A toy brand that sells online wants a phone-steered stunt car for children from six years. Closed, it looks and drives like a sports car with doors that open. On command it rears up, lifts its canopy to uncover a gun and fires suction darts over its own bonnet. The show sells the toy, so it must work from the first minute, on smooth floors and short carpet.

Most returns of such toys come from parcels dropped in transit, cars that pull to one side, and gears stripped by children who hold or force moving parts. Parents should be able to cure the pulling at home without opening the car.

The maker is a plastics moulder with hand assembly. Its moulds take up to four slides. The line has screwdrivers and small presses, but no plastic welding. The packed toy should leave the factory for 16 US dollars or less.

| Need | Target or limit |
|---|---|
| Volume | 60,000 a year |
| Size, closed | 340 × 220 × 140 mm at most |
| Mass with battery | 1,000 g at most |
| Speed on a level floor | at least 1.4 m/s |
| Turning circle, over the bodywork | 1.3 m at most |
| Ground clearance, closed and raised | at least 6 mm |
| Transformation | rears by at least 15°, in 2 s, all wheels on the floor |
| Darts | five, fired within 6 s, reaching 2 m |
| Dart safety | 57 mm long or more, 0.08 J at most, 90 N pull on the tip |
| Supply | 4.8 V, for the brand's stock charger; 30 minutes of play |
| Hand pressing on the closed car | 50 N |
| Held or forced by hand | no damage to the drives |
| Parcel | survives drops from 0.8 m |
| Safety | EN 71-1 and EN 62115; battery reached only with a tool, its fastener captive |

---

**What the brief asks of the structure**

The hard cases are a 1 kg car on carpet, a 50 N hand over one axle, and a child twisting a driven part. Over one axle, the hand puts 25 N on each wheel; with the car's own weight I take 28 N.

**Getting the gun over the bonnet**

1. *The chassis parts in the middle.* Closed, the gun's axis lies 51 mm up, behind a bonnet about 72 mm high. A gun on its own lift would need another mechanism beside the canopy's. Instead, the whole rear body pitches 18° about the rear axle, which brings the muzzle's axis to 84 mm and aims it upwards.

2. *The nose hangs on two links a side.* A single hinge 47 mm behind the front axle would rise about 38 mm and tip the nose by more than 45°. A 47 mm arm above a 46 mm rocker keeps the nose level in both poses, with the wheelbase at 170 mm.

3. *The tail slopes underneath.* A flat floor, 12 mm up and 215.5 mm behind the front axle, would end 0.9 mm below the road when raised. The slope leaves about 10 mm.

**One motor for body and canopy**

4. *Cranks, rods and rockers.* A second lift motor would add a gearbox and leads against the cost aim. So each rocker has a horn for the connecting rod and a leg whose bar swings the canopy's front lever.

5. *Torque.* I take 0.57 kg for body and canopy, the heavy end of my estimate, centred 50 mm ahead of the axle. Raising them takes 0.57 × 9.81 × 0.05 × sin 18° = 0.09 J, and the canopy's own rise 0.03 J. Over 108° of crank that averages 0.06 N m. A 130 motor through 563:1 gives 0.0007 × 563 × 0.81 × 0.4 = 0.13 N m, which leaves room for peaks and friction. The stroke takes 1.0 s.

6. *Holding and giving way.* The worm's lead angle is under 6°, so greased acetal should hold the pose without current, if its friction stays above 0.1; to be tested. A worm can't be turned back, so a forced car would break teeth. A sprung toothed clutch therefore slips at 14 N × 7.4 mm × tan 65° = 0.22 N m (flanks of 55°, plus 10° for friction). In both poses the cranks stop 35° short of dead centre, so a hand on the car can turn them and reach that clutch. At dead centre, the links would take the whole pull of a child who lifts the closed body. With an 18.3 mm horn the rods pass 5 mm from the lift shaft, of which friction takes about 1 mm. The clutch then slips at 220 / 4 = 55 N in the two rods together, or about 30 N of pull on the body's front.

   A hand that presses the closed body turns the cranks the other way, so each rocker rests on a rib of the tub. The body pitches 0.34° for each degree of the rockers. So 50 N, 110 mm ahead of the rear axle, turns each rocker with 50 × 110 × 0.34 / 2 = 940 N mm, which is 90 N on its rib: 90 × 3.2 / 15 mm³ = 19 MPa, where ABS bears about 40. But it also bends the rocker's 6.4 mm bar: 860 / 18 mm³ = 48 MPa. That bar must be deeper. On the canopy, 25 N on each 42 mm front lever gives over 50 MPa, so the canopy must rest on the body first.

**Five darts from one motor**

7. *A turning drum.* A magazine would have to feed 13 mm cups past a 5 mm bore, and five separate releases would need five actuators. Five muzzle-loaded barrels on an 11.5 mm radius stand 13.5 mm apart, which just clears the cups. A fixed cam pushes in each catch as it passes the top.

8. *Spring and dart.* The 0.45 mm wire spring pushes with 5.2 N, falling to 1.9 N over 15 mm: 0.053 J. The dart is 58 mm long. Its polypropylene shaft is thinnest at the catch's neck, 3 mm, where a 90 N pull gives 13 MPa. The soft cup is moulded through a slot in the shaft's head, so it doesn't rely on the bond alone.

9. *Drive.* A second 130 motor through 742:1 gives 0.17 N m at 13 rpm, or 0.9 s a dart. Its own clutch slips at 0.21 N m when a child twists the drum.

**Driving straight, and turning**

10. *Rear drive.* At 1 kg, a 130 motor geared for 1.6 m/s would push with 0.37 N, under 4% of the weight, which is thin for carpet. A 280 motor through 17.6:1 gives 0.0285 N m, or 0.79 N at the 72 mm tyres. There is no differential; that saves gears and costs some scrub in bends.

11. *Axle.* The 4 mm steel axle carries 28 N on a 24 mm overhang: 680 N mm / 6.3 mm³ = 108 MPa, about half its yield. In front, 28 N stands 13 mm outside the kingpin, whose halves share it: 182 N mm / 5.6 mm³ = 32 MPa, half of what acetal bears.

12. *Steering.* A third 130 motor through 22.4:1 swings a sector and tie rod 22° each way. Its driver limits it to 0.024 N m. A wire spring brings the wheels back, with an estimated 13 N mm in the middle and 17.5 at full lock, so no position sensor is needed. A lever under the nose shifts that spring's middle, which cures a car that pulls.

**Power, leads and sensing**

13. *Battery.* Four AA nickel cells match the 4.8 V charger. Driving takes 0.55 A, steering up to 0.42 A, radio and lamps about 0.1 A: 0.7 Ah / 1.07 A = 39 minutes. The door hooks in at the front and has one captive screw.

14. *Leads.* Each group has a keyed plug on one board. Six leads cross the gap to the nose between two wire forks, with slack when the car closes. Three microswitches find the lift's ends, permit firing only when raised, and index the drum.

**Making it**

- *Shells, tub, links, cases, drum and rims:* ABS, injection moulded, mostly 1.6 mm thick with about 1° of draft. The volume pays for the moulds. The tub needs three slides, within the maker's four.
- *Gears, clutches, catches, cranks, rods and knuckles:* moulded acetal, because they slide or carry repeated load.
- *Tyres and dart cups:* moulded TPE. *Lenses:* clear polycarbonate.
- *Axle, lift shaft and pins:* steel wire, headed or cut, zinc plated; the round ones are knurled where they grip.
- *Springs:* wound from spring wire. *Main board:* two-layer FR4.
- *Bought:* motors, cells, switches, LEDs, gear pins and screws. Of 54 tapping screws, 53 are 2.3 × 8, so the line keeps one driver setting.
- *Shared pieces:* three motors are alike, one middle gear serves three drives, and knuckles and fins fit either side.

**Assembly and service**

1. Press pinions and worms onto the motors.
2. Build the drive, lift and launcher units in their cases and screw them shut. Blind holes in both halves keep the gear pins in.
3. Build the nose chassis: trim lever, spring, tie rod, sector, knuckles, cover, motor.
4. Pin levers and canopy frame to the loose rear body; add canopy and hood.
5. Fit switch, units, arms and board to the tub.
6. Pin on the nose chassis, screw on the rear body, then pin on the rockers.
7. Add nose shell, sills, doors and wheels.
8. Fit the pack and its door, load the darts, trim the steering and test.

For service, the pack's plug comes out of the bay on its leads.

**Check against the brief**

| Target | Verdict |
|---|---|
| Size closed | met: 291 × 194 × 118 mm |
| Mass | met by estimate: 760 g, at worst 880 g; to be weighed |
| Speed | met by calculation: 7,600 rpm / 17.6 at the 72 mm tyres is 1.6 m/s; load and carpet to be tested |
| Turning circle | about 1.1 m by calculation; tyre slip to be tested |
| Clearance | met: 8.3 mm closed, under the battery screw; about 10 mm raised |
| Transformation | met by calculation: 18° in 1.0 s, wheels down |
| Five darts in 6 s | met by calculation: 4.5 s |
| Reach 2 m | to be tested |
| Dart safety | length and energy met: 58 mm, 0.053 J; pull to be tested |
| Supply, play time | 4.8 V met; 39 minutes calculated, to be tested |
| 50 N hand | missed by the rockers' bars and, without a rest, the front levers; met by calculation for the axle, at 108 MPa, the kingpins, at 32 MPa, and the rockers' ribs, at 19 MPa; the tub's wall behind these to be worked out; shells and links to be tested, above all with the hand on the canopy |
| Forced by hand | met by calculation for the gears: clutches guard the drum, and the lift in both poses, at 17 N on a tooth (about 30 MPa; acetal bears 60); a stalled drive puts 11 N on one, and the steering turns back; open beyond the raised pose; to be tested, with the links at the end of their travel |
| Parcel drops, EN 71-1, EN 62115 | to be tested; battery screw is captive |
| 16 dollars | not costed; parts, moulds and labour to be summed before release; served by one lift motor, shared pieces and no position encoders |

Weak spots still open: at full lock the steering has only about 6 N mm left over its spring, which must be softened if the tyres' drag takes more. A body pulled up beyond its raised pose comes to dead centre, where the links take the pull; a stop must catch it before that. An opening door clears the nose by about 1.5 mm, less with worn links. The fins are the highest point of the closed car and are held by tabs and glue, so the carton must keep load off them. The model below doesn't include the carton.

design.py (build123d, millimetres) builds the pieces and their assembly, and ends with product, the parts list, where each made piece names the folder of its shop programs. Its other words: bodies: what moves as one, the first standing still; joins: how the copies of a body hold; joints: a tree, each at 0 in the pose drawn; loops: pins that close a linkage; couples: gears, screws, belts and cables; followers: pushed along until they touch; rolls: how it runs on the floor; springs: their two ends; cables: drawn only; order: each copy with the way it comes from, and how far; show: about six seconds of the product at work; along: threaded on before the wire is fixed; yearly: how many are made in a year; spec: the ratings, loads, sizes and flows of such a product; drives: what moves each axis; tools: tool points with their payload. Part 1 of 4:

FILE: design.py
"""Transforming, dart-firing Bluetooth toy car, standing raised in its firing pose.

x runs rearwards from the front axle, z up, and the car's left side is -y. The nose stands level. Everything that rides
on the rear body is sized as on the closed car and placed by RAISED. Points of a side view are (x, z).
"""
import functools
from math import acos, atan2, cos, degrees, dist, pi, radians, sin, sqrt, tan

from build123d import *


SIDES = (-1, 1)  # left, right
WALL, FLOOR_T, DRAFT, SLIM = 1.6, 1.8, 1, 0.6  # mouldings: wall, floor, usual draft, draft of ribs and cores
SHUT = 3  # the lean of edges along which the halves of a mould shut on each other
INNER_R, ROOT_R = 0.8, 0.5  # inside corners between walls, and at the roots of ribs
PLAY = 0.3  # between moving mouldings
PILOT, CLEAR, BOSS_D, WELL_D = 1.8, 2.6, 4.6, 5.2  # for 2.3 mm tapping screws
SCREW_D, SCREW_L, SEAT = 2.3, 8, 1.8  # SEAT: plastic under a screw's head
PIN_D, PIN_HEAD, PIN_HEAD_T = 3.4, 5.4, 1.2  # headed link pins
PIN_TIP, PIN_GRIP = 2.6, 4.1  # their knurled tip, which is pressed in up to the journal's shoulder
PIN_TIGHT, PIN_FREE, PIN_GAP = 2.56, 3.65, 0.2  # their two holes, and the play under the head
DOWEL_D, DOWEL_TIGHT, DOWEL_SLIP, DOWEL_FREE = 2, 1.98, 2.05, 2.2  # gear pins and their holes

# Wheels
FRONT_R, FRONT_W, FRONT_RIM_R, FRONT_Y = 29, 20, 26.5, 80  # tyre radius and width, rim radius, outer face
REAR_R, REAR_W, REAR_RIM_R, REAR_Y = 36, 34, 31, 97
AXLE = (170, REAR_R)
SPOKES, TREADS = 5, 26

# Transformation
PITCH = 18  # the body's rise, about the rear axle
NOSE_UPPER, NOSE_LOWER = (40, 62), (38, 32)  # the nose hangs on an arm and a rocker each side
ARM_L, ROCKER_L, HORN_L, CRANK_L, ROD_L = 47, 46, 18.3, 10, 68  # this horn stops the cranks as far short of dead centre on the closed car
OFF_CENTRE = 35  # raised, the cranks stop so far short of dead centre that a hand on the car turns them, and the clutch gives way
ELBOW, KNEE = (51, 47), (55, 30)  # the rocker's upright leg, raised
LEVER_FRONT, LEVER_REAR = (86, 72), (118, 83)  # the canopy's levers, on the cheeks
LEVER_L, LEVER_ANGLE, TAIL_L, TAIL_ANGLE = 42, 67, 23, 243
LINK_T, LINK_W, BAR_T, EYE_D, ELBOW_D = 4, 6.4, 3.4, 7.4, 13
ARM_Y, LEVER_Y, BAR_Y, ROD_Y, CRANK_Y, ROCKER_Y = 36, 37, 41.3, 41.7, 37.4, 51  # inner faces
PIN_JOURNAL = PIN_GAP + LINK_T + PLAY
LIFT_SHAFT = (149, 33)


# ---------------------------------------------------------------- plane geometry
def toward(p, length, angle):
    return p[0] + length * cos(radians(angle)), p[1] + length * sin(radians(angle))


def bearing(a, b):
    return degrees(atan2(b[1] - a[1], b[0] - a[0]))


def turned(p, centre, angle):
    return toward(centre, dist(p, centre), bearing(centre, p) + angle)


def meet(a, ra, b, rb, side):
    """The point ra from a and rb from b, left (1) or right (-1) of the line from a to b."""
    d = dist(a, b)
    return toward(a, ra, bearing(a, b) + side * degrees(acos((ra * ra + d * d - rb * rb) / (2 * ra * d))))


def both(half):
    """A plan outline from its right half, front to rear."""
    return [(x, -y) for x, y in half if y] + list(reversed(half))


def ring_of(count, radius, first=0):
    return [toward((0, 0), radius, first + 360 * k / count) for k in range(count)]


# The linkage as the raised body sees it. Its two poses differ by a turn about the rear axle, so all wheels stay on the floor.
UPPER, LOWER = turned(NOSE_UPPER, AXLE, PITCH), turned(NOSE_LOWER, AXLE, PITCH)
ARM_PIVOT = meet(NOSE_UPPER, ARM_L, UPPER, ARM_L, 1)
ROCKER_PIVOT = meet(NOSE_LOWER, ROCKER_L, LOWER, ROCKER_L, 1)
HORN_REACH = CRANK_L * cos(radians(OFF_CENTRE)) + sqrt(ROD_L ** 2 - (CRANK_L * sin(radians(OFF_CENTRE))) ** 2)
HORN = meet(ROCKER_PIVOT, HORN_L, LIFT_SHAFT, HORN_REACH, 1)
HORN_CLOSED = turned(HORN, ROCKER_PIVOT, bearing(ROCKER_PIVOT, NOSE_LOWER) - bearing(ROCKER_PIVOT, LOWER))
CRANK_ANGLE = bearing(LIFT_SHAFT, HORN) + OFF_CENTRE
LOWERING = (bearing(LIFT_SHAFT, meet(LIFT_SHAFT, CRANK_L, HORN_CLOSED, ROD_L, 1)) - CRANK_ANGLE) % 360
CRANK_PIN = toward(LIFT_SHAFT, CRANK_L, CRANK_ANGLE)
LEVER_TAIL = toward(LEVER_FRONT, TAIL_L, TAIL_ANGLE)
TOP_FRONT, TOP_REAR = toward(LEVER_FRONT, LEVER_L, LEVER_ANGLE), toward(LEVER_REAR, LEVER_L, LEVER_ANGLE)
RAISED = Pos(AXLE[0], 0, AXLE[1]) * Rot(0, PITCH, 0) * Pos(-AXLE[0], 0, -AXLE[1])


# ---------------------------------------------------------------- features
def cut(*tools):
    add(list(tools), mode=Mode.SUBTRACT)


def keep(tool):
    add(tool, mode=Mode.INTERSECT)


def sharp_edges(body):
    """Its edges that break by more than 30 degrees, each with the normals of its two faces."""
    normals = {}
    for side in body.faces():
        for edge in side.edges():
            normals.setdefault(edge, []).append(side.normal_at(edge @ 0.5))
    return {edge: pair for edge, pair in normals.items() if len(pair) == 2 and pair[0].get_angle(pair[1]) > 30}


def rooted(*ribs, r=ROOT_R):
    """Adds ribs or walls, and rounds the inside corners that they make with what is there."""
    add(list(ribs))
    body = solid()
    on_ribs = {edge: pair for edge, pair in sharp_edges(body).items() if any(rib.is_inside(edge @ 0.5, 0.001) for rib in ribs)}
    fillet([edge for edge, (a, b) in on_ribs.items() if body.is_inside(edge @ 0.5 + (a - b) * 0.02)], r)


def eased(room, chosen, r=INNER_R):
    """The room with those of its corners rounded whose middles are chosen."""
    return room.solid().fillet(r, [edge for edge in sharp_edges(room) if chosen(edge @ 0.5)])


def dished(room, mouth, r=INNER_R):
    """The room with its corners rounded, but for those of its mouth, which lies at that level."""
    return eased(room, lambda at: abs(at.Z - mouth) > 0.01, r)


def outline(points, r=0.0, grow=0.0):
    """A face through the corners, moved outwards by grow, its corners rounded by r."""
    area = sum(a[0] * b[1] - a[1] * b[0] for a, b in zip(points, [*points[1:], points[0]]))
    points = list(points if area > 0 else reversed(points))
    corners = []
    for a, b, c in zip([points[-1], *points], points, [*points[1:], points[0]]):
        bend = (bearing(b, c) - bearing(a, b) + 180) % 360 - 180
        corners.append(toward(b, grow / cos(radians(bend / 2)), bearing(a, b) + bend / 2 - 90))
    face = Face(Wire.make_polygon(corners))
    return face.fillet_2d(r, face.vertices()) if r else face


def strip(a, b, d, d_end=None):
    """A face with a round end of diameter d about a, and another about b."""
    ra, rb, way = d / 2, (d_end or d) / 2, bearing(a, b)
    side = degrees(acos((ra - rb) / dist(a, b)))
    p, q, s, t = toward(a, ra, way - side), toward(b, rb, way - side), toward(b, rb, way + side), toward(a, ra, way + side)
    return Face(Wire([Edge.make_line(p, q), Edge.make_three_point_arc(q, toward(b, rb, way), s), Edge.make_line(s, t), Edge.make_three_point_arc(t, toward(a, -ra, way), p)]))


def prism(face, z0, z1, draft=DRAFT):
    """The face, or the outline through these corners, drawn from z0 to z1 and narrowing on the way."""
    face = face if isinstance(face, Face) else outline(face)
    face = face if face.normal_at().Z > 0 else -face
    high = Vector(0, 0, abs(z1 - z0))
    solid = Solid.extrude_taper(face, high, draft) if draft else Solid.extrude(face, high)
    return Pos(0, 0, z0) * (solid if z1 > z0 else solid.mirror(Plane.XY))


def block(x0, x1, y0, y1, z0, z1, draft=SLIM):
    return prism([(x0, y0), (x1, y0), (x1, y1), (x0, y1)], z0, z1, draft)


def waisted(x0, x1, y0, y1, z0, z1, level, draft=SLIM):
    """A block from z0 to z1 that is drawn both ways from level."""
    return block(x0, x1, y0, y1, level, z0, draft) + block(x0, x1, y0, y1, level, z1, draft)


def post(at, z0, z1, d, draft=SLIM):
    """A round post or hole from z0 to z1, where it measures d."""
    plane, high = Plane((*at, z0), x_dir=(1, 0, 0), z_dir=(0, 0, z1 - z0)), abs(z1 - z0)
    return Solid.make_cone(d / 2 + high * tan(radians(draft)), d / 2, high, plane) if draft else Solid.make_cylinder(d / 2, high, plane)


def bore(at, z0, z1, d):
    return post(at, z0, z1, d, 0)


def spun(profile, angle=360):
    """The (radius, z) profile turned about z."""
    return Solid.revolve(Face(Wire.make_polygon([(r, 0, z) for r, z in profile])), angle, Axis.Z)


def across(at, y, angle=0, way=-1):
    """A frame at the side view's point: its z points left (-1) or right (1), its x lies at that angle."""
    return Location(Plane((at[0], y, at[1]), x_dir=(cos(radians(angle)), 0, sin(radians(angle))), z_dir=(0, way, 0)))


def through(points, half=120, r=0.0, grow=0.0):
    """A side view's outline, drawn right across the car."""
    return across((0, 0), half) * prism(outline(points, r, grow), 0, 2 * half, 0)


def sideways(at, side, y0, y1, d, draft=0):
    """A post or hole along y, on that side of the car."""
    return across(at, 0, way=side) * post((0, 0), y0, y1, d, draft)


def flipped(solid):
    return solid.mirror(Plane.XZ)


def pilot(at, mouth, end):
    """The hole for a tapping screw; it narrows from its mouth."""
    return post(at, mouth, end, PILOT + 0.06 - 2 * abs(end - mouth) * tan(radians(SLIM)))


def gripping(at, mouth, end, d, land=2.9):
    """A hole that leads a pin in and grips it on the land at its end."""
    start = end + (land if mouth > end else -land)
    return post(at, mouth, start, d) + bore(at, start, end, d) if abs(end - mouth) > land + 1 else bore(at, mouth, end, d)


def bosses(places, z0, z1, deep):
    """Screw bosses from z0 to z1, with their pilot holes."""
    add([post(at, z0, z1, BOSS_D) for at in places])
    cut(*[pilot(at, z1, z1 + deep * (1 if z0 > z1 else -1)) for at in places])


def well_hollow(at, z0, z1):
    return post(at, z0, z1 + SEAT * (1 if z0 > z1 else -1), WELL_D)


def wells(places, z0, z1):
    """Wells that open at z0 and take a screw through their floor at z1."""
    add([post(at, z0, z1, WELL_D + 2.8) for at in places])
    cut(*[well_hollow(at, z0, z1) for at in places])
    cut(*[bore(at, z0, z1, CLEAR) for at in places])


def pin_hole(at, side, face, out=1):
    return sideways(at, side, face + out, face - 5.4, PIN_TIGHT)


def pivot_seats(at, y0, face, foot):
    """On both sides, a round-topped pad from foot up, out to the link's face, with the hole that grips a link pin."""
    rise = at[1] - foot
    pad = across((0, 0), 70) * prism(strip((at[0], foot), at, 6.6 + 2 * rise * tan(radians(DRAFT)), 6.6), 0, 140, 0)
    add([pad & block(at[0] - 9, at[0] + 9, side * y0, side * (face + (rise - 3) * tan(radians(SLIM))), foot, at[1] + 5) for side in SIDES])
    cut(*[pin_hole(at, side, face) for side in SIDES])


def curve(points, t):
    """The point at t (0 to 1) on the cubic B-spline of these control points."""
    n = len(points)
    knots = [0] * 3 + [k / (n - 3) for k in range(n - 2)] + [1] * 3
    span = min(int(t * (n - 3)), n - 4) + 3
    d = [list(p) for p in points[span - 3:span + 1]]
    for level in (1, 2, 3):
        for j in range(3, level - 1, -1):
            lo, hi = knots[j + span - 3], knots[j + 1 + span - level]
            d[j] = [a + (b - a) * (t - lo) / (hi - lo) for a, b in zip(d[j - 1], d[j])]
    return d[3]


@functools.cache
def skin(net, inset=0.0, along=15, over=33):
    """A sculpted solid. net: its lengthwise control lines from the middle outwards, each (y, points of the side view); it is mirrored."""
    lines = [[(x, y[k] if isinstance(y, tuple) else y, z) for k, (x, z) in enumerate(points)] for y, points in net]
    lines = [[(x, -y, z) for x, y, z in line] for line in lines[:0:-1]] + lines
    point = lambda u, v: Vector(*curve([curve(line, u) for line in lines], v))
    up = (point(0.51, 0.5) - point(0.5, 0.5)).cross(point(0.5, 0.51) - point(0.5, 0.5)).Z
    sections = []
    for i in range(along):
        row, u = [], i / (along - 1)
        for j in range(over):
            v = j / (over - 1)
            a, b = min(max(u, 0.03), 0.97), min(max(v, 0.02), 0.98)
            normal = (point(a + 0.01, b) - point(a - 0.01, b)).cross(point(a, b + 0.01) - point(a, b - 0.01)) * up
            p = point(u, v)
            q = p - normal.normalized() * inset
            level = j in (0, over - 1) or (i == 0 and lines[0][0][2] == lines[len(net)][0][2])
            square = i == along - 1 or (i == 0 and lines[0][0][0] == lines[len(net)][0][0])
            row.append(Vector(p.X if square else q.X, q.Y, p.Z if level else q.Z))
        sections.append(Wire([Edge.make_spline(row, parameters=list(range(over))), Edge.make_line(row[-1], row[0])]))
    return Solid.make_loft(sections) - block(-300, 300, -300, 300, lines[0][0][2] - 9, lines[0][0][2] + 3, 0)


# ---------------------------------------------------------------- nose shell
SILL_Z, SPLITTER_T = 16, 2.4  # the nose's lower edge, and the splitter under it
NOSE_NET = (
    (0, ((-65, 8), (-64.5, 22), (-58, 37), (-41, 54), (-19, 67), (6, 73), (30, 70.5), (48, 66))),
    (18, ((-64, 8), (-63.5, 22), (-57, 36.5), (-40.5, 53), (-19, 66), (6, 72.5), (30, 70), (48, 65.5))),
    (34, ((-60, 8), (-59.5, 22), (-54, 36), (-39, 51), (-19, 63), (6, 70), (30, 68), (48, 64))),
    (44, ((-56, 8), (-55.5, 22), (-51, 37), (-38, 54), (-19, 67), (6, 72), (30, 68), (48, 63))),
    (56, ((-51, 8), (-50.5, 22), (-47, 38), (-37, 58), (-18, 73), (6, 74), (30, 66), (48, 61))),
    (69, ((-43, 8), (-42.5, 22), (-40, 38), (-33, 57), (-16, 72), (6, 72), (30, 63), (48, 58))),
    (76, ((-38, 8), (-37.5, 21), (-35, 36), (-29, 52), (-14, 64), (6, 66), (30, 60), (48, 55))),
    (77, ((-32, 8), (-31, 17), (-29, 26), (-22, 34), (-11, 40), (6, 42), (30, 40), (48, 38))),
    (78, ((-27, 8), (-25, 8), (-22, 8), (-17, 8), (-8, 8), (6, 8), (30, 8), (48, 8))))
NOSE_BACK = [(31.5, 0), (31, 37), (32.5, 44), (37.5, 58), (39.5, 68), (42, 79), (42, 90), (70, 90)]  # plan of the rear edge, at the top; the doors swing past its corners
ARCH_R = 33
BEAD = [(-70, 28.5), (-45, 31.5), (-20, 34.5), (10, 36.5), (40, 37)]  # inner edge of the bonnet's raised beads
BEAD_W, BEAD_H = 3, 0.9
LAMP = [(-38, 36.5), (-43, 34.5), (-55, 36.5), (-68, 41), (-71, 54), (-56, 49.5), (-44, 43.5)]  # front views, (y, z)
INTAKE = [(-35, 23.5), (-52, 21), (-71, 19.5), (-70.5, 34), (-57, 32.5), (-42, 28)]
GRILLE = [(-27, 21.5), (27, 21.5), (27, 26.5), (-27, 26.5)]
FRONT_VIEW = Location(Plane.YZ)
NOSE_SCREWS = (((-35, 26), 42), ((22, 42), 57))  # place on the right, and the height of the tray's well
LAMP_LED, LAMP_LED_X = (-46, 40), -38.5


def arch_section(r, y):
    """The front arch in a plane that leans in with the draft."""
    foot, lean = r + 0.8, lambda z: y - (z - SILL_Z) * tan(radians(DRAFT))
    p = [(x, lean(z), z) for x, z in ((-foot, 8), (-r, FRONT_R), (0, FRONT_R + r), (r, FRONT_R), (foot, 8))]
    return Wire([Edge.make_line(p[0], p[1]), Edge.make_three_point_arc(*p[1:4]), Edge.make_line(p[3], p[4]), Edge.make_line(p[4], p[0])])


def arch_flare(inset):
    flare = Solid.make_loft([arch_section(r - inset, y - inset) for r, y in ((37, 58), (37.6, 76.5), (35, FRONT_Y))], ruled=True)
    return eased(flare, lambda at: at.Y > FRONT_Y - 2 * WALL and at.Z > SILL_Z, ROOT_R) if inset == WALL else flare


@functools.cache
def nose_body(inset=0.0):
    """The nose as one solid, with the flares of its wheel arches."""
    return skin(NOSE_NET, inset).fuse(arch_flare(inset), flipped(arch_flare(inset)))


def nose_beads():
    bead = prism(BEAD + [(x, y + BEAD_W) for x, y in reversed(BEAD)], 76, 8, 0)
    return [skin(NOSE_NET, -BEAD_H) & b for b in (bead, flipped(bead))]


def front_window(points, grow=0.0, depth=-22, r=1.0):
    """An opening in the nose, drawn out forwards."""
    ends = [Pos(0, 0, x) * outline(points, r + grow, grow + (-40 - x) * tan(radians(SLIM))).outer_wire() for x in (-85, depth)]
    return FRONT_VIEW * Solid.make_loft(ends, ruled=True)


def nose_windows():
    left = [front_window(LAMP), front_window(INTAKE, depth=-36)]
    return [front_window(GRILLE, depth=-54), *left, *map(flipped, left)]


def nose_trims(grow=0.0):
    """The rear edge and the wheel openings."""
    opening = Solid.make_loft([arch_section(ARCH_R + grow, y) for y in (55, 90)], ruled=True)
    return [prism(outline(both(NOSE_BACK), 0, grow), 76, 4, SHUT), opening, flipped(opening)]


def make_nose_shell():
    with BuildPart() as shell:
        add([nose_body(), *nose_beads()])
        cut(nose_body(WALL).cut(*[post((x, side * y), 76, z, BOSS_D) for (x, y), z in NOSE_SCREWS for side in SIDES]))
        cut(*[pilot((x, side * y), z, z + 10) for (x, y), z in NOSE_SCREWS for side in SIDES])
        cut(*nose_trims(), block(-90, 90, -90, 90, 0, SILL_Z, 0))
        cut(*nose_windows())
    return shell.part


@functools.cache
def make_lens_left():
    with BuildPart() as lens:
        add(front_window(LAMP, -0.05))
        keep(skin(NOSE_NET, -0.3))
        cut(skin(NOSE_NET, WALL) - FRONT_VIEW * post(LAMP_LED, -60, LAMP_LED_X, 5.4))  # socket of the LED
        cut(FRONT_VIEW * bore(LAMP_LED, LAMP_LED_X, LAMP_LED_X - 6, 3.06))
    return lens.part


def make_lens_right():
    with BuildPart() as lens:
        add(flipped(make_lens_left()))
    return lens.part


# ---------------------------------------------------------------- rear body, hood, fins and doors
WAIST_Z = 46  # the rear body's lower edge
DECK_NET = (
    (0, ((106, 68), (134, 87), (156, 99), (176, 95), (198, 83), (224, 72))),
    (30, ((106, 68), (134, 87), (156, 99), (176, 95), (198, 83), (224, 72))),
    (49, ((106, 69), (134, 87), (156, 99), (176, 94), (198, 82), (224, 70))),
    (61, ((106, 70), (134, 84), (156, 92), (176, 87), (198, 76), (224, 64))),
    (62, ((106, 60), (134, 66), (156, 68), (176, 66), (198, 60), (224, 54))),
    (63, ((106, 40), (134, 40), (156, 40), (176, 40), (198, 40), (224, 40))))
TAIL_X = 218
HOOD_NET = (
    (0, ((68, 85), (82, 91), (100, 93.5), (130, 94.5), (162, 95))),
    (20, ((68, 85), (82, 91), (100, 93.5), (130, 94.5), (162, 95))),
    (38, ((68, 84), (82, 90), (100, 92.5), (130, 93.5), (162, 94))),
    (52, ((68, 80), (82, 86), (100, 88), (130, 89), (162, 90))),
    (56, ((68, 40), (82, 40), (100, 40), (130, 40), (162, 40))))
HOOD_PLAN, HOOD_LIP = [(73, 0), (74, 16), (78, 32), (96, 35.2), (143, 35.2)], (2.6, 0.7)  # the lip along its front: width, height
CHEEK_Y, CHEEK_Z = 35.5, 70  # the cabin's sides, at the waist, and their lower edge
CHEEK_EDGE = [(60, 100), (76.5, 100), (78, 72), (82, 67), (90, 67), (104, CHEEK_Z), (146, CHEEK_Z), (146, 30), (60, 30)]
CABIN_OPENING = [(100, 59.5), (119.5, 59.5), (146.5, 35)]  # plan of the deck's front edge
DECK_EDGE = [(100, 90), (112, 90), (115.5, 68.5), (120, 52.5), (121.2, 30), (100, 30)]
FENDER, FENDER_FRONT = [(57, 52.5), (84, 49.5), (92.3, 43.6), (92.6, 42.2)], 125.1  # (y, radius), and the flat behind the door's hinge
FIN_Y, FIN_T, FIN_BEVEL = 73, 4, 1
FIN = [((152, 84), (149.5, 101), (140.5, 113)), ((148, 118), (179, 105), (200, 80))]  # front and rear edge, as arcs
FIN_TABS, FIN_TAB_W, FIN_TAB_T = (162, 180), 8, 2.4
FENDER_END, FENDER_END_Y = [(196, 40), (232, 72), (232, 40)], 53.4  # the fenders end above the waist, outside the tail
BODY_SCREWS, BODY_SEAT_Z = ((136.5, 27), (177.5, 44.5)), 68
HOOD_SCREWS, HOOD_SEAT_Z = ((94, -22), (94, 22), (136, 0)), 84
DOOR_Y = 61
DOOR = [(47, 13), (45, 33), (62, 44), (79, 54), (97, 62), (114.5, 68.5), (119.3, 52), (119.5, 13)]
DOOR_LINES = ((40, (6, 12, 20, 26, 36)), (76, (6, 16, 28, 40, 58)), (106, (6, 18, 32, 49, 72)), (136, (6, 19, 34, 54, 80)))  # x, heights
DOOR_CROWN = (62.6, 64.2, 66, 66, 62.6)  # y at those heights
SCOOP = [(50, 10), (50, 14.5), (74, 22), (102, 27.5), (115, 26.5), (116, 10)]
DOOR_CREASE = ((40, 25.6), (80, 44.3), (122, 53.6))  # an arc, above which the door's shoulder is set back
HINGE, HINGE_R, HINGE_SPAN, HINGE_PIN_L, DOOR_OPENS = (121, 67.2), 3.6, (25, 52), 26, 103.5  # the upright hinge: its place in plan, its barrel, foot and top; the fender stops the door
HINGE_LUGS, NOTCH_X, BLEND_X = ((29.5, 33.7), (41.6, 45.6)), 114, 105  # the sill's two knuckles; where their notches and the barrel's blend begin
SPRING_ROOM = (35.4, 39.9)  # in the door's middle knuckle
DOOR_SPRING = dict(wire=0.45, radius=2, legs=(8.5, 5.2), turns=7.5, pitch=0.5, preload=-50)  # shuts the door with 4 N mm; 12 when it is wide open
SILL_Y, SILL_FACE = 56.2, 64.4  # the face on which the sill is screwed to the tub, and its outside
SILL_SCREWS, SILL_FOOT = ((112.5, 41.5), (115, 18), (101, 21)), [(97, 17), (97, 25), (109.5, 45.6), (126.2, 45.6), (126.6, 25), (122, 23), (122, 13.6), (112, 13.6)]  # behind the door
SILL_SIDE = [(120.2, 13), (120.2, 24.6), (127.8, 24.6), (132.4, 13)]
FLARE = ((SILL_Y, (125.2, 126, 131)), (84, (125.7, 127, 132.5)), (92.4, (128.3, 130, 136)))  # y, then x at the top, middle and foot
TO_DOOR = Rot(90, 0, 0)  # the frame of the right door and sill: x, -z and y of the car


def fender(inset):
    """The right fender as a solid of revolution; with the wall's inset, its room, which runs out through the wheel opening."""
    (y0, r0), (y1, r1), (y2, r2), (y3, r3) = FENDER
    lip = [(r3, y2 - 0.9), (r3, 96), (0, 96)] if inset == WALL else [(r2 - inset, y2 - inset), (r3 - inset, y3 - inset), (0, y3 + 1)]
    round_one = across(AXLE, 0, -90, 1) * spun([(0, 46), (r0 - 14 - inset, 46), (r0 - inset, y0 + inset / 2), (r1 - inset, y1 - inset * 0.4), *lip])
    return round_one - block(100, FENDER_FRONT + inset, 40, 100, WAIST_Z - 2, 80, -2)


def cabin(inset):
    return skin(HOOD_NET, WALL + 0.15 + inset, 9, 25) & block(76 - 4 * (inset > 1) + inset, 160 - inset, inset - CHEEK_Y, CHEEK_Y - inset, 44, 100)


def cabin_opening(grow=0.0):
    return prism(outline(both(CABIN_OPENING), 0, grow), 104, 36, SHUT)


@functools.cache
def deck_body(inset=0.0):
    """Deck and fenders as one solid."""
    deck = skin(DECK_NET, inset, 11, 29) & prism(outline(both([(90, 75), (TAIL_X, 75)]), 0, -inset), 42, 105, 3)
    deck = eased(deck, lambda at: at.X > AXLE[0] and at.Z > WAIST_Z) if inset == WALL else deck
    return deck.fuse(fender(inset), flipped(fender(inset)))


def fender_ends(grow=0.0):
    end = through(FENDER_END, grow=grow) & block(180, 250, FENDER_END_Y, 130, 40, 80, SHUT)
    return [end, flipped(end)]


def fin_slots():
    half, thick = FIN_TAB_W / 2 + 0.15, FIN_TAB_T / 2 + 0.15
    return [block(x - half, x + half, side * FIN_Y - thick, side * FIN_Y + thick, 90, 80) for x in FIN_TABS for side in SIDES]


def driver_holes():
    """Under the hood, for the driver of the canopy's screws."""
    places = [(turned((x, ROOF_Z), AXLE, PITCH)[0], y) for x, y in CANOPY_SCREWS]
    return [prism(strip((x - 0.5, y), (x + 0.5, y), 7.4), 86, 96, -DRAFT) for x, y in places]


def make_rear_body():
    screw_bosses = [post((x, side * y), 104, BODY_SEAT_Z, BOSS_D - 0.2) for x, y in BODY_SCREWS for side in SIDES]
    hood_wells = [post(at, 100, HOOD_SEAT_Z - SEAT, WELL_D + 2.8) for at in HOOD_SCREWS]
    pads = [block(x - 3.6, x + 3.6, side * 32.7, side * 36, 100, z - 3.4) for x, z in (LEVER_FRONT, LEVER_REAR) for side in SIDES]
    with BuildPart() as shell:
        add(deck_body())
        cut(cabin_opening())
        cut(through(DECK_EDGE))
        add(cabin(0))
        cut((deck_body(WALL) - cabin_opening()).cut(*screw_bosses[2:]))
        cut(eased(cabin(WALL), lambda at: abs(at.Y) > CHEEK_Y - 2 * WALL and at.Z > HOOD_SEAT_Z).cut(*screw_bosses[:2], *hood_wells, *pads))
        cut(through(CHEEK_EDGE, CHEEK_Y + 1) - block(130, 150, -33, 33, 30, 90, 0))
        cut(block(60, 230, -100, 100, -20, WAIST_Z, 0), *fender_ends())
        cut(*[pilot((x, side * y), BODY_SEAT_Z, BODY_SEAT_Z + 14) for x, y in BODY_SCREWS for side in SIDES])
        cut(*[post(at, 100, HOOD_SEAT_Z, WELL_D - 0.3) for at in HOOD_SCREWS], *fin_slots())
        cut(*[bore(at, 80, 90, CLEAR) for at in HOOD_SCREWS], *driver_holes())
        for at, foot in ((LEVER_FRONT, 67), (LEVER_REAR, CHEEK_Z)):
            pivot_seats(at, CHEEK_Y - 1.4, LEVER_Y - PLAY, foot)
    return shell.part


def make_hood():
    with BuildPart() as hood:
        add(skin(HOOD_NET, 0, 9, 25))
        add(skin(HOOD_NET, -HOOD_LIP[1], 9, 25) & prism(both([*[(x + HOOD_LIP[0], y) for x, y in HOOD_PLAN[:3]], (83, 40), (60, 40)]), 80, 100))
        keep(prism(outline(both(HOOD_PLAN), 3), 80, 100))
        cut(skin(HOOD_NET, WALL, 9, 25).cut(*[post(at, 100, HOOD_SEAT_Z, BOSS_D) for at in HOOD_SCREWS]))
        cut(*[pilot(at, HOOD_SEAT_Z, HOOD_SEAT_Z + 6.8) for at in HOOD_SCREWS])
    return hood.part


def make_fin():
    """Flat about its own middle plane, so that it serves both sides."""
    seat = FENDER[0][1] + (FENDER[1][1] - FENDER[0][1]) * (FIN_Y - FIN_T / 2 - FENDER[0][0]) / (FENDER[1][0] - FENDER[0][0]) + 0.05
    (a, a_mid, a_top), (b_top, b_mid, b) = FIN
    a, b = (toward(AXLE, seat, bearing(AXLE, p)) for p in (a, b))
    edge = Face(Wire([Edge.make_three_point_arc(a, a_mid, a_top), Edge.make_line(a_top, b_top), Edge.make_three_point_arc(b_top, b_mid, b),
                      Edge.make_three_point_arc(b, toward(AXLE, seat, 90), a)]))
    with BuildPart() as fin:
        add([prism(edge, 0, side * FIN_T / 2, 3) for side in SIDES])
        faces = fin.faces().sort_by(Axis.Z)
        chamfer(faces[0].edges() + faces[-1].edges(), FIN_BEVEL)
        add([block(x - FIN_TAB_W / 2, x + FIN_TAB_W / 2, foot, 90, -FIN_TAB_T / 2, FIN_TAB_T / 2, 0) for x, foot in zip(FIN_TABS, (82, 77.8))])
    return fin.part


def door_panel(inset):
    """The right door's outer face."""
    sections = []
    for x, heights in DOOR_LINES:
        row = [(x, -z, y - inset) for z, y in zip(heights, DOOR_CROWN)]
        foot = [(x, -heights[-1], 56), (x, -heights[0], 56)]
        sections.append(Wire([Edge.make_spline(row, parameters=list(range(5))), *Wire.make_polygon([row[-1], *foot, row[0]], close=False).edges()]))
    return Solid.make_loft(sections)


def on_door(points):
    return [(x, -z) for x, z in points]


def hinge_blend(inset=0.0):
    """The door's skin swells into the barrel of its hinge."""
    (x, y), r, inner = HINGE, HINGE_R - inset, HINGE[1] - HINGE_R - 6 * (inset > 0)
    start, top, back = (BLEND_X, 65.6 - 1.3 * inset), toward(HINGE, r, 112), (x, y - r) if not inset else (x + r, y)
    edges = [Edge.make_tangent_arc(top, (-cos(radians(22)), -sin(radians(22))), start), Edge.make_three_point_arc(top, toward(HINGE, r, 45), back),
             *Wire.make_polygon([back, *[(x + r, inner)] * (inset > 0), (BLEND_X, inner), start], close=False).edges()]
    return TO_DOOR * prism(Face(Wire(edges)), 20, 56, 0)


def hinge_band(z0, z1, x0=90, draft=SLIM):
    """A slice of the hinge between two heights."""
    return waisted(x0, 140, -z1, -z0, 54, 73, HINGE[1], draft)


def hinge_hole(d, end=HINGE_SPAN[1] + 1):
    return TO_DOOR * bore(HINGE, HINGE_SPAN[0] - 0.2, end, d)


def door_shoulder():
    a, mid, b = on_door(DOOR_CREASE)
    return prism(Face(Wire([Edge.make_three_point_arc(a, mid, b), *Wire.make_polygon([b, (b[0], -75), (a[0], -75), a], close=False).edges()])), 70, 60, 0)


def door(finger):
    """A right door. finger: the heights of the finger on which its spring presses."""
    (x, y), (foot, top), leg = HINGE, HINGE_SPAN, DOOR_SPRING["radius"] + DOOR_SPRING["wire"] / 2
    with BuildPart() as panel:
        add(door_panel(0))
        keep(prism(on_door(DOOR), DOOR_Y, 70, 2))
        cut(prism(outline(on_door(SCOOP)), 70, 60, 8) - door_panel(0.7), door_shoulder() - door_panel(0.4))
        cut(door_panel(2.1) & prism(outline(on_door(DOOR), 0, -WALL), DOOR_Y - 1, 70, 2), block(116, 122, -top + 1.6, -foot + 0.8, DOOR_Y - 1, y - HINGE_R + 0.1))
        add(hinge_blend() & hinge_band(foot, top))
        cut(*[hinge_band(z0 - PLAY, z1 + PLAY, NOTCH_X, -SLIM) for z0, z1 in HINGE_LUGS])
        cut(hinge_blend(1.2) & block(108, 130, -SPRING_ROOM[1], -SPRING_ROOM[0], 60, 71), block(x, 130, -SPRING_ROOM[1] + 0.05, -SPRING_ROOM[0] - 0.05, 60, y))
        cut(hinge_blend(1.2) & block(108, x - 2.8, -top + 1.5, -HINGE_LUGS[1][1] - 1.8, 60, 71))
        add(block(x + leg, x + HINGE_R - 0.1, -finger[1], -finger[0], y + 0.4, y - 5.5, 0))
        add(post(on_door([ROCKER_PIVOT])[0], 63.4, ROCKER_Y + LINK_T + PIN_GAP + PIN_HEAD_T, 5))  # it shuts on the head of the rocker's pin
        cut(post(on_door([ROCKER_PIVOT])[0], 55, 62.2, 2.4), hinge_hole(DOWEL_FREE))
    return panel.part


def make_door_right():
    with BuildPart() as right:
        add(door((SPRING_ROOM[0] - 0.6, SPRING_ROOM[0] + 2)))
    return right.part


def make_door_left():
    """The same spring serves it the other way up."""
    with BuildPart() as left:
        add(flipped(door((SPRING_ROOM[1] - 2, SPRING_ROOM[1] + 0.6))))
    return left.part


def hinge_pin_profile():
    return pin_profile(DOWEL_D, HINGE_PIN_L, 0.3)


def make_hinge_pin():
    """Knurled where it stands in the sill's lower knuckle."""
    with BuildPart() as pin:
        add(spun(hinge_pin_profile()))
    return pin.part


def make_door_spring():
    with BuildPart() as spring:
        add(hairpin(**DOOR_SPRING))
    return spring.part


def sill_flare(thick):
    sections = []
    for y, xs in FLARE:
        lean = (y - SILL_Y) * tan(radians(SLIM))
        front = [(x, -z, y) for x, z in zip(xs, (45.6 - lean, 30, 13 + lean))]
        back = [(x + thick, v, w) for x, v, w in reversed(front)]
        sections.append(Wire([Edge.make_three_point_arc(*front), Edge.make_line(front[-1], back[0]), Edge.make_three_point_arc(*back), Edge.make_line(back[-1], front[0])]))
    return Solid.make_loft(sections, ruled=True)


def sill_hollow(wall=WALL):
    return dished(prism(outline(on_door(SILL_SIDE), 1, -wall), SILL_Y, SILL_FACE - wall), SILL_Y)


@functools.cache
def make_sill_right():
    """The front of the rear wheel's arch, with the fixed knuckles of the door's hinge."""
    (x, y), leg = HINGE, DOOR_SPRING["radius"] + DOOR_SPRING["wire"] / 2
    knuckle = TO_DOOR * (prism(strip((x, SILL_Y - 4), HINGE, 2 * HINGE_R + 0.6, 2 * HINGE_R), 20, 50, 0) + block(x, x + 5.4, SILL_Y, y, 20, 50, 0))
    with BuildPart() as sill:
        add([sill_flare(2), prism(on_door(SILL_FOOT), SILL_Y, SILL_Y + SEAT), prism(on_door(SILL_SIDE), SILL_Y, SILL_FACE)])
        add([knuckle & block(x - 6, x + 6, -z1 - 0.1, -z0 + 0.1, SILL_Y, 72) for z0, z1 in HINGE_LUGS])
        add(block(x - leg - 1.4, x - leg, -HINGE_LUGS[1][0] - 0.2, -HINGE_LUGS[0][1] + 0.2, SILL_Y + 1, y - 6.6, 0))  # the spring's other leg presses here
        cut(sill_hollow(), hinge_hole(DOWEL_TIGHT), *[bore(at, SILL_Y, SILL_Y + SEAT, CLEAR) for at in on_door(SILL_SCREWS)])
    return sill.part


def make_sill_left():
    with BuildPart() as sill:
        add(flipped(make_sill_right()))
    return sill.part


# ---------------------------------------------------------------- canopy, sized as it stands raised
CANOPY_NET = (
    (0, ((110, 132.5), (135, 137.5), (165, 141), (195, 141), (215, 139), (236, 134))),
    (24, ((110, 132), (135, 137), (165, 140.5), (195, 141), (215, 139), (236, 134))),
    ((49, 47, 44, 42, 40, 33), ((110, 130.5), (135, 135.5), (165, 139), (195, 140), (215, 139), (236, 134))),
    ((56, 54, 52, 50, 47, 39), ((110, 130), (135, 134.5), (165, 137.5), (195, 139), (215, 138), (236, 133))),
    ((58, 58, 58, 55, 52, 43), ((110, 117), (135, 118), (165, 119), (195, 120), (215, 120), (236, 118))),
    ((60, 60, 60.5, 60, 58, 50), ((110, 82), (135, 82), (165, 82), (195, 82), (215, 82), (236, 82))))
CANOPY_EDGE = [(100, 150), (108, 150), (108, 134), (120, 128.5), (126, 123.5), (130, 116), (132.5, 105), (134, 91), (214, 115), (215, 124), (219, 129.5), (230, 132), (232, 150), (250, 150), (250, 70), (100, 70)]
CANOPY_BROW = [(90, 66), (122, 66), (120, 52), (117, 26), (116, 0)]  # plan of what is cut from the front
CANOPY_ROWS, FRAME_Z, CANOPY_SEAT_Z, FRAME_BAR_D = (140, 154), 131.2, 128.5, 6
CANOPY_SCREWS, ROOF_Z = [(x, side * 18) for x in CANOPY_ROWS for side in SIDES], 102  # and the height at which their driver passes the cabin's roof
SIDE_WINDOW = [(133.5, 126), (133.5, 145), (197, 145), (197, 131.3), (166, 118), (145, 101), (139, 117)]
WINDOW_TOP = [(130, 56), (146, 53.1), (163, 51), (177, 50.3), (200, 50.6)]  # its upper edge, in plan, so that the mould draws off it
HORN_TIP, PANEL_STEP = [(198, 145), (204, 136), (213, 123), (240, 115), (240, 145)], 0.25  # window and tip are set back by this step
FRAME_PIVOTS, FRAME_Y = [turned(at, AXLE, -PITCH) for at in (TOP_FRONT, TOP_REAR)], LEVER_Y + LINK_T + PLAY
HORN_Y, HORN_FOOT = 36, [(170, 90), (170, 129.2), (201, 129.2), (240, 119), (240, 90)]  # the horns' inner walls end above the hood of the closed car
ROOF_FALL = [(160, 142.5), (183, 139), (201, 131)]  # the roof's arc between the horns


def roof_scoop(grow):
    """The hollow between the horns."""
    a, mid, b = [toward(p, grow, -105) for p in ROOF_FALL]
    ends = []
    for side in SIDES:
        at = lambda x, z: (x, side * (HORN_Y + grow + (z - 135) * tan(radians(3))), z)
        rest = [at(*b), at(b[0] + 0.8, 100), at(250, 100), at(250, 150), at(a[0], 150), at(*a)]
        ends.append(Wire([Edge.make_three_point_arc(at(*a), at(*mid), at(*b)), *Wire.make_polygon(rest, close=False).edges()]))
    return Solid.make_loft(ends, ruled=True)


def canopy_brow(grow=0.0):
    return prism(outline(both(CANOPY_BROW), 0, grow), 145, 75)


def canopy_ribs():
    """One across through each row of screws, and one along each of the frame's bars, on which it rests."""
    top = [toward(at, FRAME_BAR_D / 2 + 0.03, 90) for at in FRAME_PIVOTS]
    front, rear = (toward(top[0], length, bearing(*top)) for length in (-20, 70))
    ribs = [block(x - 0.65, x + 0.65, -70, 70, 145, 130) for x in CANOPY_ROWS] + [block(124, 186, side * (FRAME_Y + 2.2), side * (FRAME_Y + 3.5), 145, 130) for side in SIDES]
    return [rib - through([front, rear, (rear[0], 120), (front[0], 120)]) - block(134, 160, -FRAME_Y - 2.1, FRAME_Y + 2.1, 125, FRAME_Z, 0) for rib in ribs]


def make_canopy():
    with BuildPart() as canopy:
        add(skin(CANOPY_NET, 0, 11, 33))
        cut(roof_scoop(0))
        cut(*[panel - skin(CANOPY_NET, PANEL_STEP, 11, 33) for panel in (through(SIDE_WINDOW, r=1) - prism(both(WINDOW_TOP), 110, 150, 0), through(HORN_TIP))])
        cut(skin(CANOPY_NET, WALL, 11, 33).cut(roof_scoop(WALL) - through(HORN_FOOT), block(220, 250, -60, 60, 150, 70), *canopy_ribs(),
                                               *[post(at, 145, CANOPY_SEAT_Z, BOSS_D) for at in CANOPY_SCREWS]))
        cut(through(CANOPY_EDGE))
        cut(canopy_brow())
        cut(*[pilot(at, CANOPY_SEAT_Z, CANOPY_SEAT_Z + 6.8) for at in CANOPY_SCREWS])
    return canopy.part


def make_canopy_frame():
    (front, rear), face, (first, last) = FRAME_PIVOTS, FRAME_Y, CANOPY_ROWS
    with BuildPart() as frame:
        bars, level = across((0, 0), 50) * prism(strip(front, rear, FRAME_BAR_D), 0, 100, 0), (front[1] + rear[1]) / 2
        add([bars & block(120, 180, side * face, side * (face + LINK_T), level, level + way * 4) for side in SIDES for way in SIDES])
        add(block(first - 4.4, last + 4.4, -face - 2, face + 2, FRAME_Z - SEAT, FRAME_Z))
        add([block(x - 1, x + 1, -face - 1.6, face + 1.6, FRAME_Z, FRAME_Z + 3) for x in (first + 4.6, last - 4.6)])
        add([post(at, FRAME_Z - SEAT, CANOPY_SEAT_Z - SEAT, WELL_D + 2.8) for at in CANOPY_SCREWS])  # cups that locate the canopy's bosses
        cut(*[post(at, FRAME_Z, CANOPY_SEAT_Z, BOSS_D + 0.3) for at in CANOPY_SCREWS])
        cut(*[bore(at, 120, 140, CLEAR) for at in CANOPY_SCREWS], *[sideways(at, 1, -50, 50, PIN_TIGHT) for at in (front, rear)])
    return frame.part


# ---------------------------------------------------------------- bought parts
SMALL_MOTOR = dict(d=20.1, flats=15.1, body=25, tabs=3, shaft=9, boss=6.1, boss_h=1.6)  # size 130
BIG_MOTOR = dict(d=24.2, flats=18.3, body=30.8, tabs=3.5, shaft=10, boss=8, boss_h=2)  # size 280
SHAFT_D, SHAFT_TIGHT, TAB_SPREAD = 2, 1.94, 0.33
TAIL_BOSS, TAIL_BOSS_H, TAIL_HOLE = 10, 2.3, 10.3  # both motors' rear bearing, and the opening for it
MICRO_L, MICRO_H, MICRO_T, MICRO_BELOW, MICRO_PITCH, MICRO_PX, MICRO_PLUNGER = 12.8, 6.5, 5.8, 1.5, 6.5, -1.5, 1.6  # subminiature microswitch, 13 x 6
MICRO_PEG, DIAMOND = 1.98, (3.2, 1.7)  # the pegs in its 2 mm holes, and the diagonals of the rhombus that relieves one of them
MICRO_TABS, MICRO_HINGE, MICRO_REACH, MICRO_BLADE = (-5.08, 0, 5.08), (-5.4, 5.3), 10.8, (0.3, 3.2)  # its terminals and its lever
MICRO_FREE, MICRO_PRESSED, MICRO_STOP, MICRO_TOUCH = 12.5, 3, 2, 10.2  # the lever's slopes, and where a cam bears on it. It switches at 5, so the cams press 0.4 mm further
PACK = (58, 53, 15)  # four AA cells with their tabs, fuse and sleeve
CONNECTOR = (24, 3.9, 6.7)  # JST RCY, mated
BAY_SCREW_D, BAY_SCREW_L, BAY_NECK_D, INSERT_D, INSERT_L = 2.5, 10, 1.9, 3.5, 4  # captive M2.5 pan head screw in a brass insert
RETAINER = (4.5, BAY_NECK_D - 0.04, 0.4)  # the washer that grips its neck, and can't pass its thread again
SWITCH_EARS, SWITCH_TRAVEL, SWITCH_LEVER = 15, 3, 10  # slide switch SS-12F15


def can(d, flats):
    return Face(Wire.make_circle(d / 2)).intersect(outline([(-d, -flats / 2), (d, -flats / 2), (d, flats / 2), (-d, flats / 2)])).faces()[0]


def motor(d, flats, body, tabs, shaft, boss, boss_h):
    with BuildPart() as case:
        add(prism(can(d, flats), 0, -body, 0))
        fillet(case.faces().sort_by(Axis.Z)[-1].edges(), 0.9)
        add([bore((0, 0), 0, boss_h, boss), bore((0, 0), -body, -body - TAIL_BOSS_H, TAIL_BOSS)])
        cut(bore((0, 0), boss_h, -boss_h - 1, SHAFT_D + 0.04))
        with Locations(*[(side * d * TAB_SPREAD, 0, -body - tabs / 2) for side in SIDES]):
            Box(0.4, d * 0.1, tabs)
    return case.part


def motor_shaft(shaft, boss_h, **_):
    with BuildPart() as rotor:
        add(bore((0, 0), -boss_h - 0.9, shaft, SHAFT_D))
        chamfer(rotor.edges().group_by(Axis.Z)[-1], 0.2)
    return rotor.part


def make_micro_case():
    top, middle, guide = MICRO_H - MICRO_BELOW, MICRO_T / 2, MICRO_PLUNGER / 2
    shell = lambda inset, z0, z1: block(inset - MICRO_L / 2, MICRO_L / 2 - inset, inset - MICRO_BELOW, top - inset, z0, z1, 0)
    with BuildPart() as case:
        add(shell(0, 0, MICRO_T))
        chamfer(case.edges().filter_by(Axis.Z), 0.4)
        cut(*[bore((side * MICRO_PITCH / 2, 0), 0, MICRO_T, 2) for side in SIDES], bore(MICRO_HINGE, middle - 1.7, middle + 1.7, 1.3))
        cut(block(MICRO_PX - guide - 0.45, MICRO_PX + guide + 0.45, top - 2.8, top, middle - guide - 0.05, middle + guide + 0.05, 0))
        cut(shell(0, MICRO_T - 1.2, MICRO_T - 1.05) - shell(0.2, 0, MICRO_T))  # joint of case and cover
    return case.part


def make_micro_lever():
    """At rest, with the plunger that follows it."""
    (thick, wide), under = MICRO_BLADE, MICRO_HINGE[1] + (MICRO_PX - MICRO_HINGE[0]) * tan(radians(MICRO_FREE))
    with BuildPart() as lever:
        with Locations(Pos(*MICRO_HINGE, MICRO_T / 2) * Rot(0, 0, MICRO_FREE)):
            add([bore((0, 0), -wide / 2, wide / 2, 1.2), block(0, MICRO_REACH, -thick / 2, thick / 2, -wide / 2, wide / 2, 0)])
        add(sideways((MICRO_PX, MICRO_T / 2), 1, MICRO_H - MICRO_BELOW - 1, under - 0.1, MICRO_PLUNGER))
    return lever.part


def make_micro_terminals():
    with BuildPart() as terminals:
        with Locations(*[(x, -MICRO_BELOW - 1.75, MICRO_T / 2) for x in MICRO_TABS]):
            Box(0.5, 3.5, 1.2)
    return terminals.part


def make_switch_body():
    with BuildPart() as body:
        add([block(-9.75, 9.75, -2.9, 2.9, 0, 0.5, 0), block(-5.3, 5.3, -2.9, 2.9, 0, 5.5, 0)])
        cut(*[bore((side * SWITCH_EARS / 2, 0), 0, 1, 2.4) for side in SIDES], block(-1.5 - SWITCH_TRAVEL, 1.5, -1.55, 1.55, 0, 3, 0).moved(Pos(SWITCH_TRAVEL / 2, 0, 0)))
        with Locations(*[(x, 0, 7) for x in (-3, 0, 3)]):
            Box(0.4, 1.6, 3)
    return body.part


def make_switch_lever():
    with BuildPart() as lever:
        add(block(-1.5, 1.5, -1.5, 1.5, 2.95, -SWITCH_LEVER, 0))
    return lever.part


def make_led():
    with BuildPart() as led:
        add([bore((0, 0), 0, 1, 3.8), bore((0, 0), 1, 5.2, 3)])
        fillet(led.edges().group_by(Axis.Z)[-1], 1.4)
        with Locations((-1.27, 0, -2), (1.27, 0, -2)):
            Box(0.5, 0.5, 4)
    return led.part


def make_battery_pack():
    long, wide, high = PACK
    with BuildPart() as pack:
        with BuildSketch(Plane.XZ):
            SlotOverall(long, high)
        extrude(amount=wide / 2, both=True)
        chamfer(pack.edges().group_by(Axis.Y)[0] + pack.edges().group_by(Axis.Y)[-1], 0.6)
    return pack.part


def screw(length):
    r = SCREW_D / 2
    with BuildPart() as tapping:
        add(spun([(0, -length), (0.25, -length), (r, 1.84 - length), (r, 0), (2.2, 0), (2.2, 1.1), (1.45, 1.9), (0, 1.9)]))
        cut(block(-1.1, 1.1, -0.25, 0.25, 1.9, 0.9, 0), block(-0.25, 0.25, -1.1, 1.1, 1.9, 0.9, 0))
    return tapping.part


def make_bay_screw():
    r, neck, thread = BAY_SCREW_D / 2, BAY_NECK_D / 2, INSERT_L - BAY_SCREW_L
    with BuildPart() as captive:
        add(spun([(0, -BAY_SCREW_L), (r - 0.25, -BAY_SCREW_L), (r, 0.25 - BAY_SCREW_L), (r, thread), (neck, thread), (neck, 0), (2.5, 0), (2.5, 1.2), (1.65, 2.1), (0, 2.1)]))
        cut(block(-1.3, 1.3, -0.3, 0.3, 2.1, 1, 0), block(-0.3, 0.3, -1.3, 1.3, 2.1, 1, 0))
    return captive.part


def make_retainer():
    outer, inner, thick = RETAINER
    with BuildPart() as washer:
        add(bore((0, 0), 0, thick, outer))
        cut(bore((0, 0), 0, thick, inner))
    return washer.part


def make_insert():
    with BuildPart() as insert:
        add(bore((0, 0), 0, -INSERT_L, INSERT_D))
        cut(bore((0, 0), 0, -INSERT_L, BAY_SCREW_D))
    return insert.part


def make_battery_connector():
    long, wide, high = CONNECTOR
    with BuildPart() as connector:
        Box(long, wide, high)
        chamfer(connector.edges().filter_by(Axis.X), 0.4)
    return connector.part


def pin_profile(d, length, lead=0.2):
    return [(0, 0), (d / 2 - lead, 0), (d / 2, lead), (d / 2, length - lead), (d / 2 - lead, length), (0, length)]


def dowel(length):
    with BuildPart() as pin:
        add(spun(pin_profile(DOWEL_D, length)))
    return pin.part


def coil(outer, wire, fitted, **_):
    return bore((0, 0), 0, fitted, outer) - bore((0, 0), 0, fitted, outer - 2 * wire)


def hairpin(wire, radius, legs, turns, pitch, **_):
    """A right-handed torsion spring about z, whose legs both point along -x."""
    (first, last), coils = legs, Rot(0, 0, -90) * Edge.make_helix(pitch, turns * pitch, radius)
    path = Wire([Edge.make_line((-first, -radius, 0), coils @ 0), coils, Edge.make_line(coils @ 1, (-last, radius, turns * pitch))])
    return Solid.sweep(Face(Wire.make_circle(wire / 2, Plane((-first, -radius, 0), z_dir=(1, 0, 0)))), path)


# ---------------------------------------------------------------- gears that the four drives share
FINE, COARSE, SHIFT, BACKLASH = 0.5, 0.6, 0.3, 0.06  # modules; pinions are shifted out, wheels in
PINION_Z, MIDDLE_Z, WORM_WHEEL_Z, OUTPUT_Z, SECTOR_Z, DRUM_Z = 10, 40, 32, 44, 56, 58
WHEEL_W, HUB_H, MIDDLE_PINION_W, WORM_PINION_W = 3, 0.6, 6, 8

PINION_FROM, PINION_W = 3.3, 5.5  # along the motor's shaft
WORM_D, WORM_LEAD, WORM_AT, WORM_FROM, WORM_TO = 5, pi * FINE, 11, 2.2, 13.9  # pitch diameter; along the motor's shaft
GATE_PAD, GATE_PAD_W = (4.6, 0), 2.2  # on the worm wheel
FINE_GAP = FINE * (PINION_Z + MIDDLE_Z) / 2
WORM_GAP = (FINE * WORM_WHEEL_Z + WORM_D) / 2
GEAR_LEVEL = WHEEL_W / 2 + WORM_PINION_W - 0.2  # a middle gear's back, from the worm's plane


def coarse_gap(teeth):
    return COARSE * (PINION_Z + teeth) / 2


def meshed(at, angle, teeth, other, other_teeth):
    """The angle of the gear at other that meshes with the one at at."""
    way = bearing(at, other)
    return way + 180 + 180 / other_teeth - (angle - way) * teeth / other_teeth


def toothed(teeth, module, shift, reach=None):
    """An involute wheel with a tooth on +x; with reach, a sector of so many teeth to each side."""
    pitch, angle = module * teeth / 2, radians(20)
    base, root, tip = pitch * cos(angle), pitch - module * (1.25 - shift), pitch + module * (0.9 + shift)
    involute = lambda r: tan(acos(base / r)) - acos(base / r)
    half = lambda r: degrees((module * (pi / 2 + 2 * shift * tan(angle)) - BACKLASH) / (2 * pitch) + involute(pitch) - involute(max(r, base)))
    low, edges, step = max(base, root), [], 360 / teeth
    for k in range(-reach, reach + 1) if reach else range(teeth):
        flank = lambda side, k=k: [toward((0, 0), r, k * step + side * half(r)) for r in (root, low, (low + tip) / 2, tip)]
        up, down = flank(-1), flank(1)
        edges += [Edge.make_three_point_arc(*up[1:]), Edge.make_line(up[3], down[3]), Edge.make_three_point_arc(*down[:0:-1])]
        edges += [Edge.make_line(*up[:2]), Edge.make_line(*down[:2])] if low > root else []
        edges.append(Edge.make_line(down[0], (-2, 0) if k == reach else flank(-1, k + 1)[0]))
        edges += [Edge.make_line((-2, 0), up[0])] if reach and k == -reach else []
    return Face(Wire(edges))


def hexagon(flats):
    return outline(ring_of(6, flats / sqrt(3)))


def compound_gear(teeth, shift, pinion_module, pinion_w):
    with BuildPart() as gear:
        add(prism(toothed(teeth, FINE, shift), 0, WHEEL_W, 0))
        cut(post((0, 0), 0, 1.4, FINE * teeth - 4.4, 5))
        add([post((0, 0), 1.4, -HUB_H, 4.4), prism(toothed(PINION_Z, pinion_module, SHIFT), WHEEL_W, WHEEL_W + pinion_w, 0)])
        cut(post((0, 0), WHEEL_W + pinion_w, -HUB_H, DOWEL_FREE - 0.08))
    return gear.part


def make_middle_gear():
    return compound_gear(MIDDLE_Z, -SHIFT, COARSE, MIDDLE_PINION_W)


def make_worm_wheel():
    """It is gated on a pad in its back, clear of both thrust faces."""
    with BuildPart() as wheel:
        add(compound_gear(WORM_WHEEL_Z, 0, FINE, WORM_PINION_W))
        add(prism(strip(GATE_PAD, toward(GATE_PAD, 1, 0), GATE_PAD_W), 1.4, -HUB_H))
    return wheel.part


def make_motor_pinion():
    with BuildPart() as pinion:
        add(prism(toothed(PINION_Z, FINE, SHIFT), PINION_FROM, PINION_FROM + PINION_W, 0))
        cut(bore((0, 0), PINION_FROM, PINION_FROM + PINION_W, SHAFT_TIGHT))
    return pinion.part


def make_worm():
    """Single start, right-handed; the thread is thinned to run with straight teeth."""
    tip, root = WORM_D / 2 + 0.8 * FINE, WORM_D / 2 - 1.15 * FINE
    half = lambda r: WORM_LEAD / 4 + 0.04 + (r - WORM_D / 2) * tan(radians(20))
    section = Face(Wire.make_polygon([(r, 0, side * half(r)) for r, side in ((root, -1), (tip + 0.1, -1), (tip + 0.1, 1), (root, 1))]))
    groove = Solid.sweep(section, Wire([Edge.make_helix(WORM_LEAD, WORM_LEAD, WORM_D / 2)]), is_frenet=True)
    with BuildPart() as worm:
        add(Rot(0, 0, 90) * bore((0, 0), 7, WORM_TO, 2 * tip))
        for k in range(-4, 4):
            cut(Pos(0, 0, WORM_AT + k * WORM_LEAD) * groove)
        add(bore((0, 0), WORM_FROM, 7, 2 * root + 0.8))
        cut(bore((0, 0), WORM_FROM, WORM_TO, SHAFT_TIGHT))
    return worm.part


# ---------------------------------------------------------------- wheels
AXLE_D, AXLE_HALF, AXLE_GRIP = 4, 80, 12  # the rims sit straight on its knurled ends
STUB_Y, STUB_JOURNAL, STUB_GRIP, STUB_TIGHT = 76.6, 10.6, 10, 2.52  # the front wheel's pin: where its head bears, its two lengths and its hole
GEAR_SEAT_D, GEAR_SEAT, AXLE_COLLAR = 4.5, (25.7, 32.7), (6, 1.2)  # the axle's gear passes the end's knurl, and is pressed against a collar
FRONT_BACK, REAR_BACK, SPOKE_T = -5, -16, 3.6  # the spokes' back, from the wheel's outer face


def tyre_seat(radius, width, back, draft=DRAFT):
    """(radius, z) along the barrel, which falls away to each side of its bead."""
    slope, bead = tan(radians(draft)), [(0, 1), (0.4, 0.5), (0.4, -0.5), (0, -1)]
    return [(radius + (back + 1) * slope, 0), *[(radius + r, back + z) for r, z in bead], (radius - (width + back - 1) * slope, -width)]


def tyre_keys():
    """Ribs on the rear barrel that drive the tyre."""
    key = block(REAR_RIM_R - 0.8, REAR_RIM_R + 0.33, -1.2, 1.2, REAR_BACK, -REAR_W)
    return [Rot(0, 0, 360 * k / SPOKES) * key for k in range(SPOKES)]


def rim_features(radius, width, back, disc):
    """Barrel with a bead for the tyre, five forked spokes on a brake disc, a ring of rivets and the hub's five nut holes."""
    lean = lambda z: abs(z - back) * tan(radians(DRAFT))
    outer = tyre_seat(radius, width, back)
    inner = [(radius - 2 + lean(-width), -width), (radius - 2, back - 0.1), (radius - 4.4, back), (radius - 4.3, back + 2.4), (radius - 2, back + 2.4), (radius - 2 + lean(0), 0)]
    add(spun(outer + inner))
    end = radius - 3.9
    spoke = prism([(3, -3.8), (0.65 * end, -3.1), (end, -5.4), (end, 5.4), (0.65 * end, 3.1), (3, 3.8)], back, back + SPOKE_T, 6)
    fork = prism([(0.45 * end, -0.6), (end + 1, -2.6), (end + 1, 2.6), (0.45 * end, 0.6)], back + SPOKE_T, back + 2.4, 6)
    add([Rot(0, 0, 360 * k / SPOKES) * (spoke - fork) for k in range(SPOKES)])
    add([post((0, 0), back, back + 1.4, 2 * disc, 3), post((0, 0), back, back + 4, 16, 6)])
    add([post(at, back + 2, back + 3, 1.2, 8) for at in ring_of(5 * SPOKES, radius - 3.2, 180 / SPOKES) if abs(bearing((0, 0), at) % 72 - 36) < 20])
    cut(*[post(at, back + 4, back + 2, 2.2, 2) for at in ring_of(SPOKES, 5.6, 180 / SPOKES)])
    cut(*[bore(at, back, back + 2, 1.2) for r, first in ((disc - 2.2, 31), (disc - 2.2, 41), (disc - 4.6, 36)) for at in ring_of(SPOKES, r, first)])


def make_front_rim():
    with BuildPart() as rim:
        rim_features(FRONT_RIM_R, FRONT_W, FRONT_BACK, 17)
        add(post((0, 0), FRONT_BACK, -13.7, 7))
        cut(post((0, 0), 0, STUB_Y - FRONT_Y - PIN_GAP, 6), post((0, 0), -14, -3, PIN_FREE - 0.1))
    return rim.part
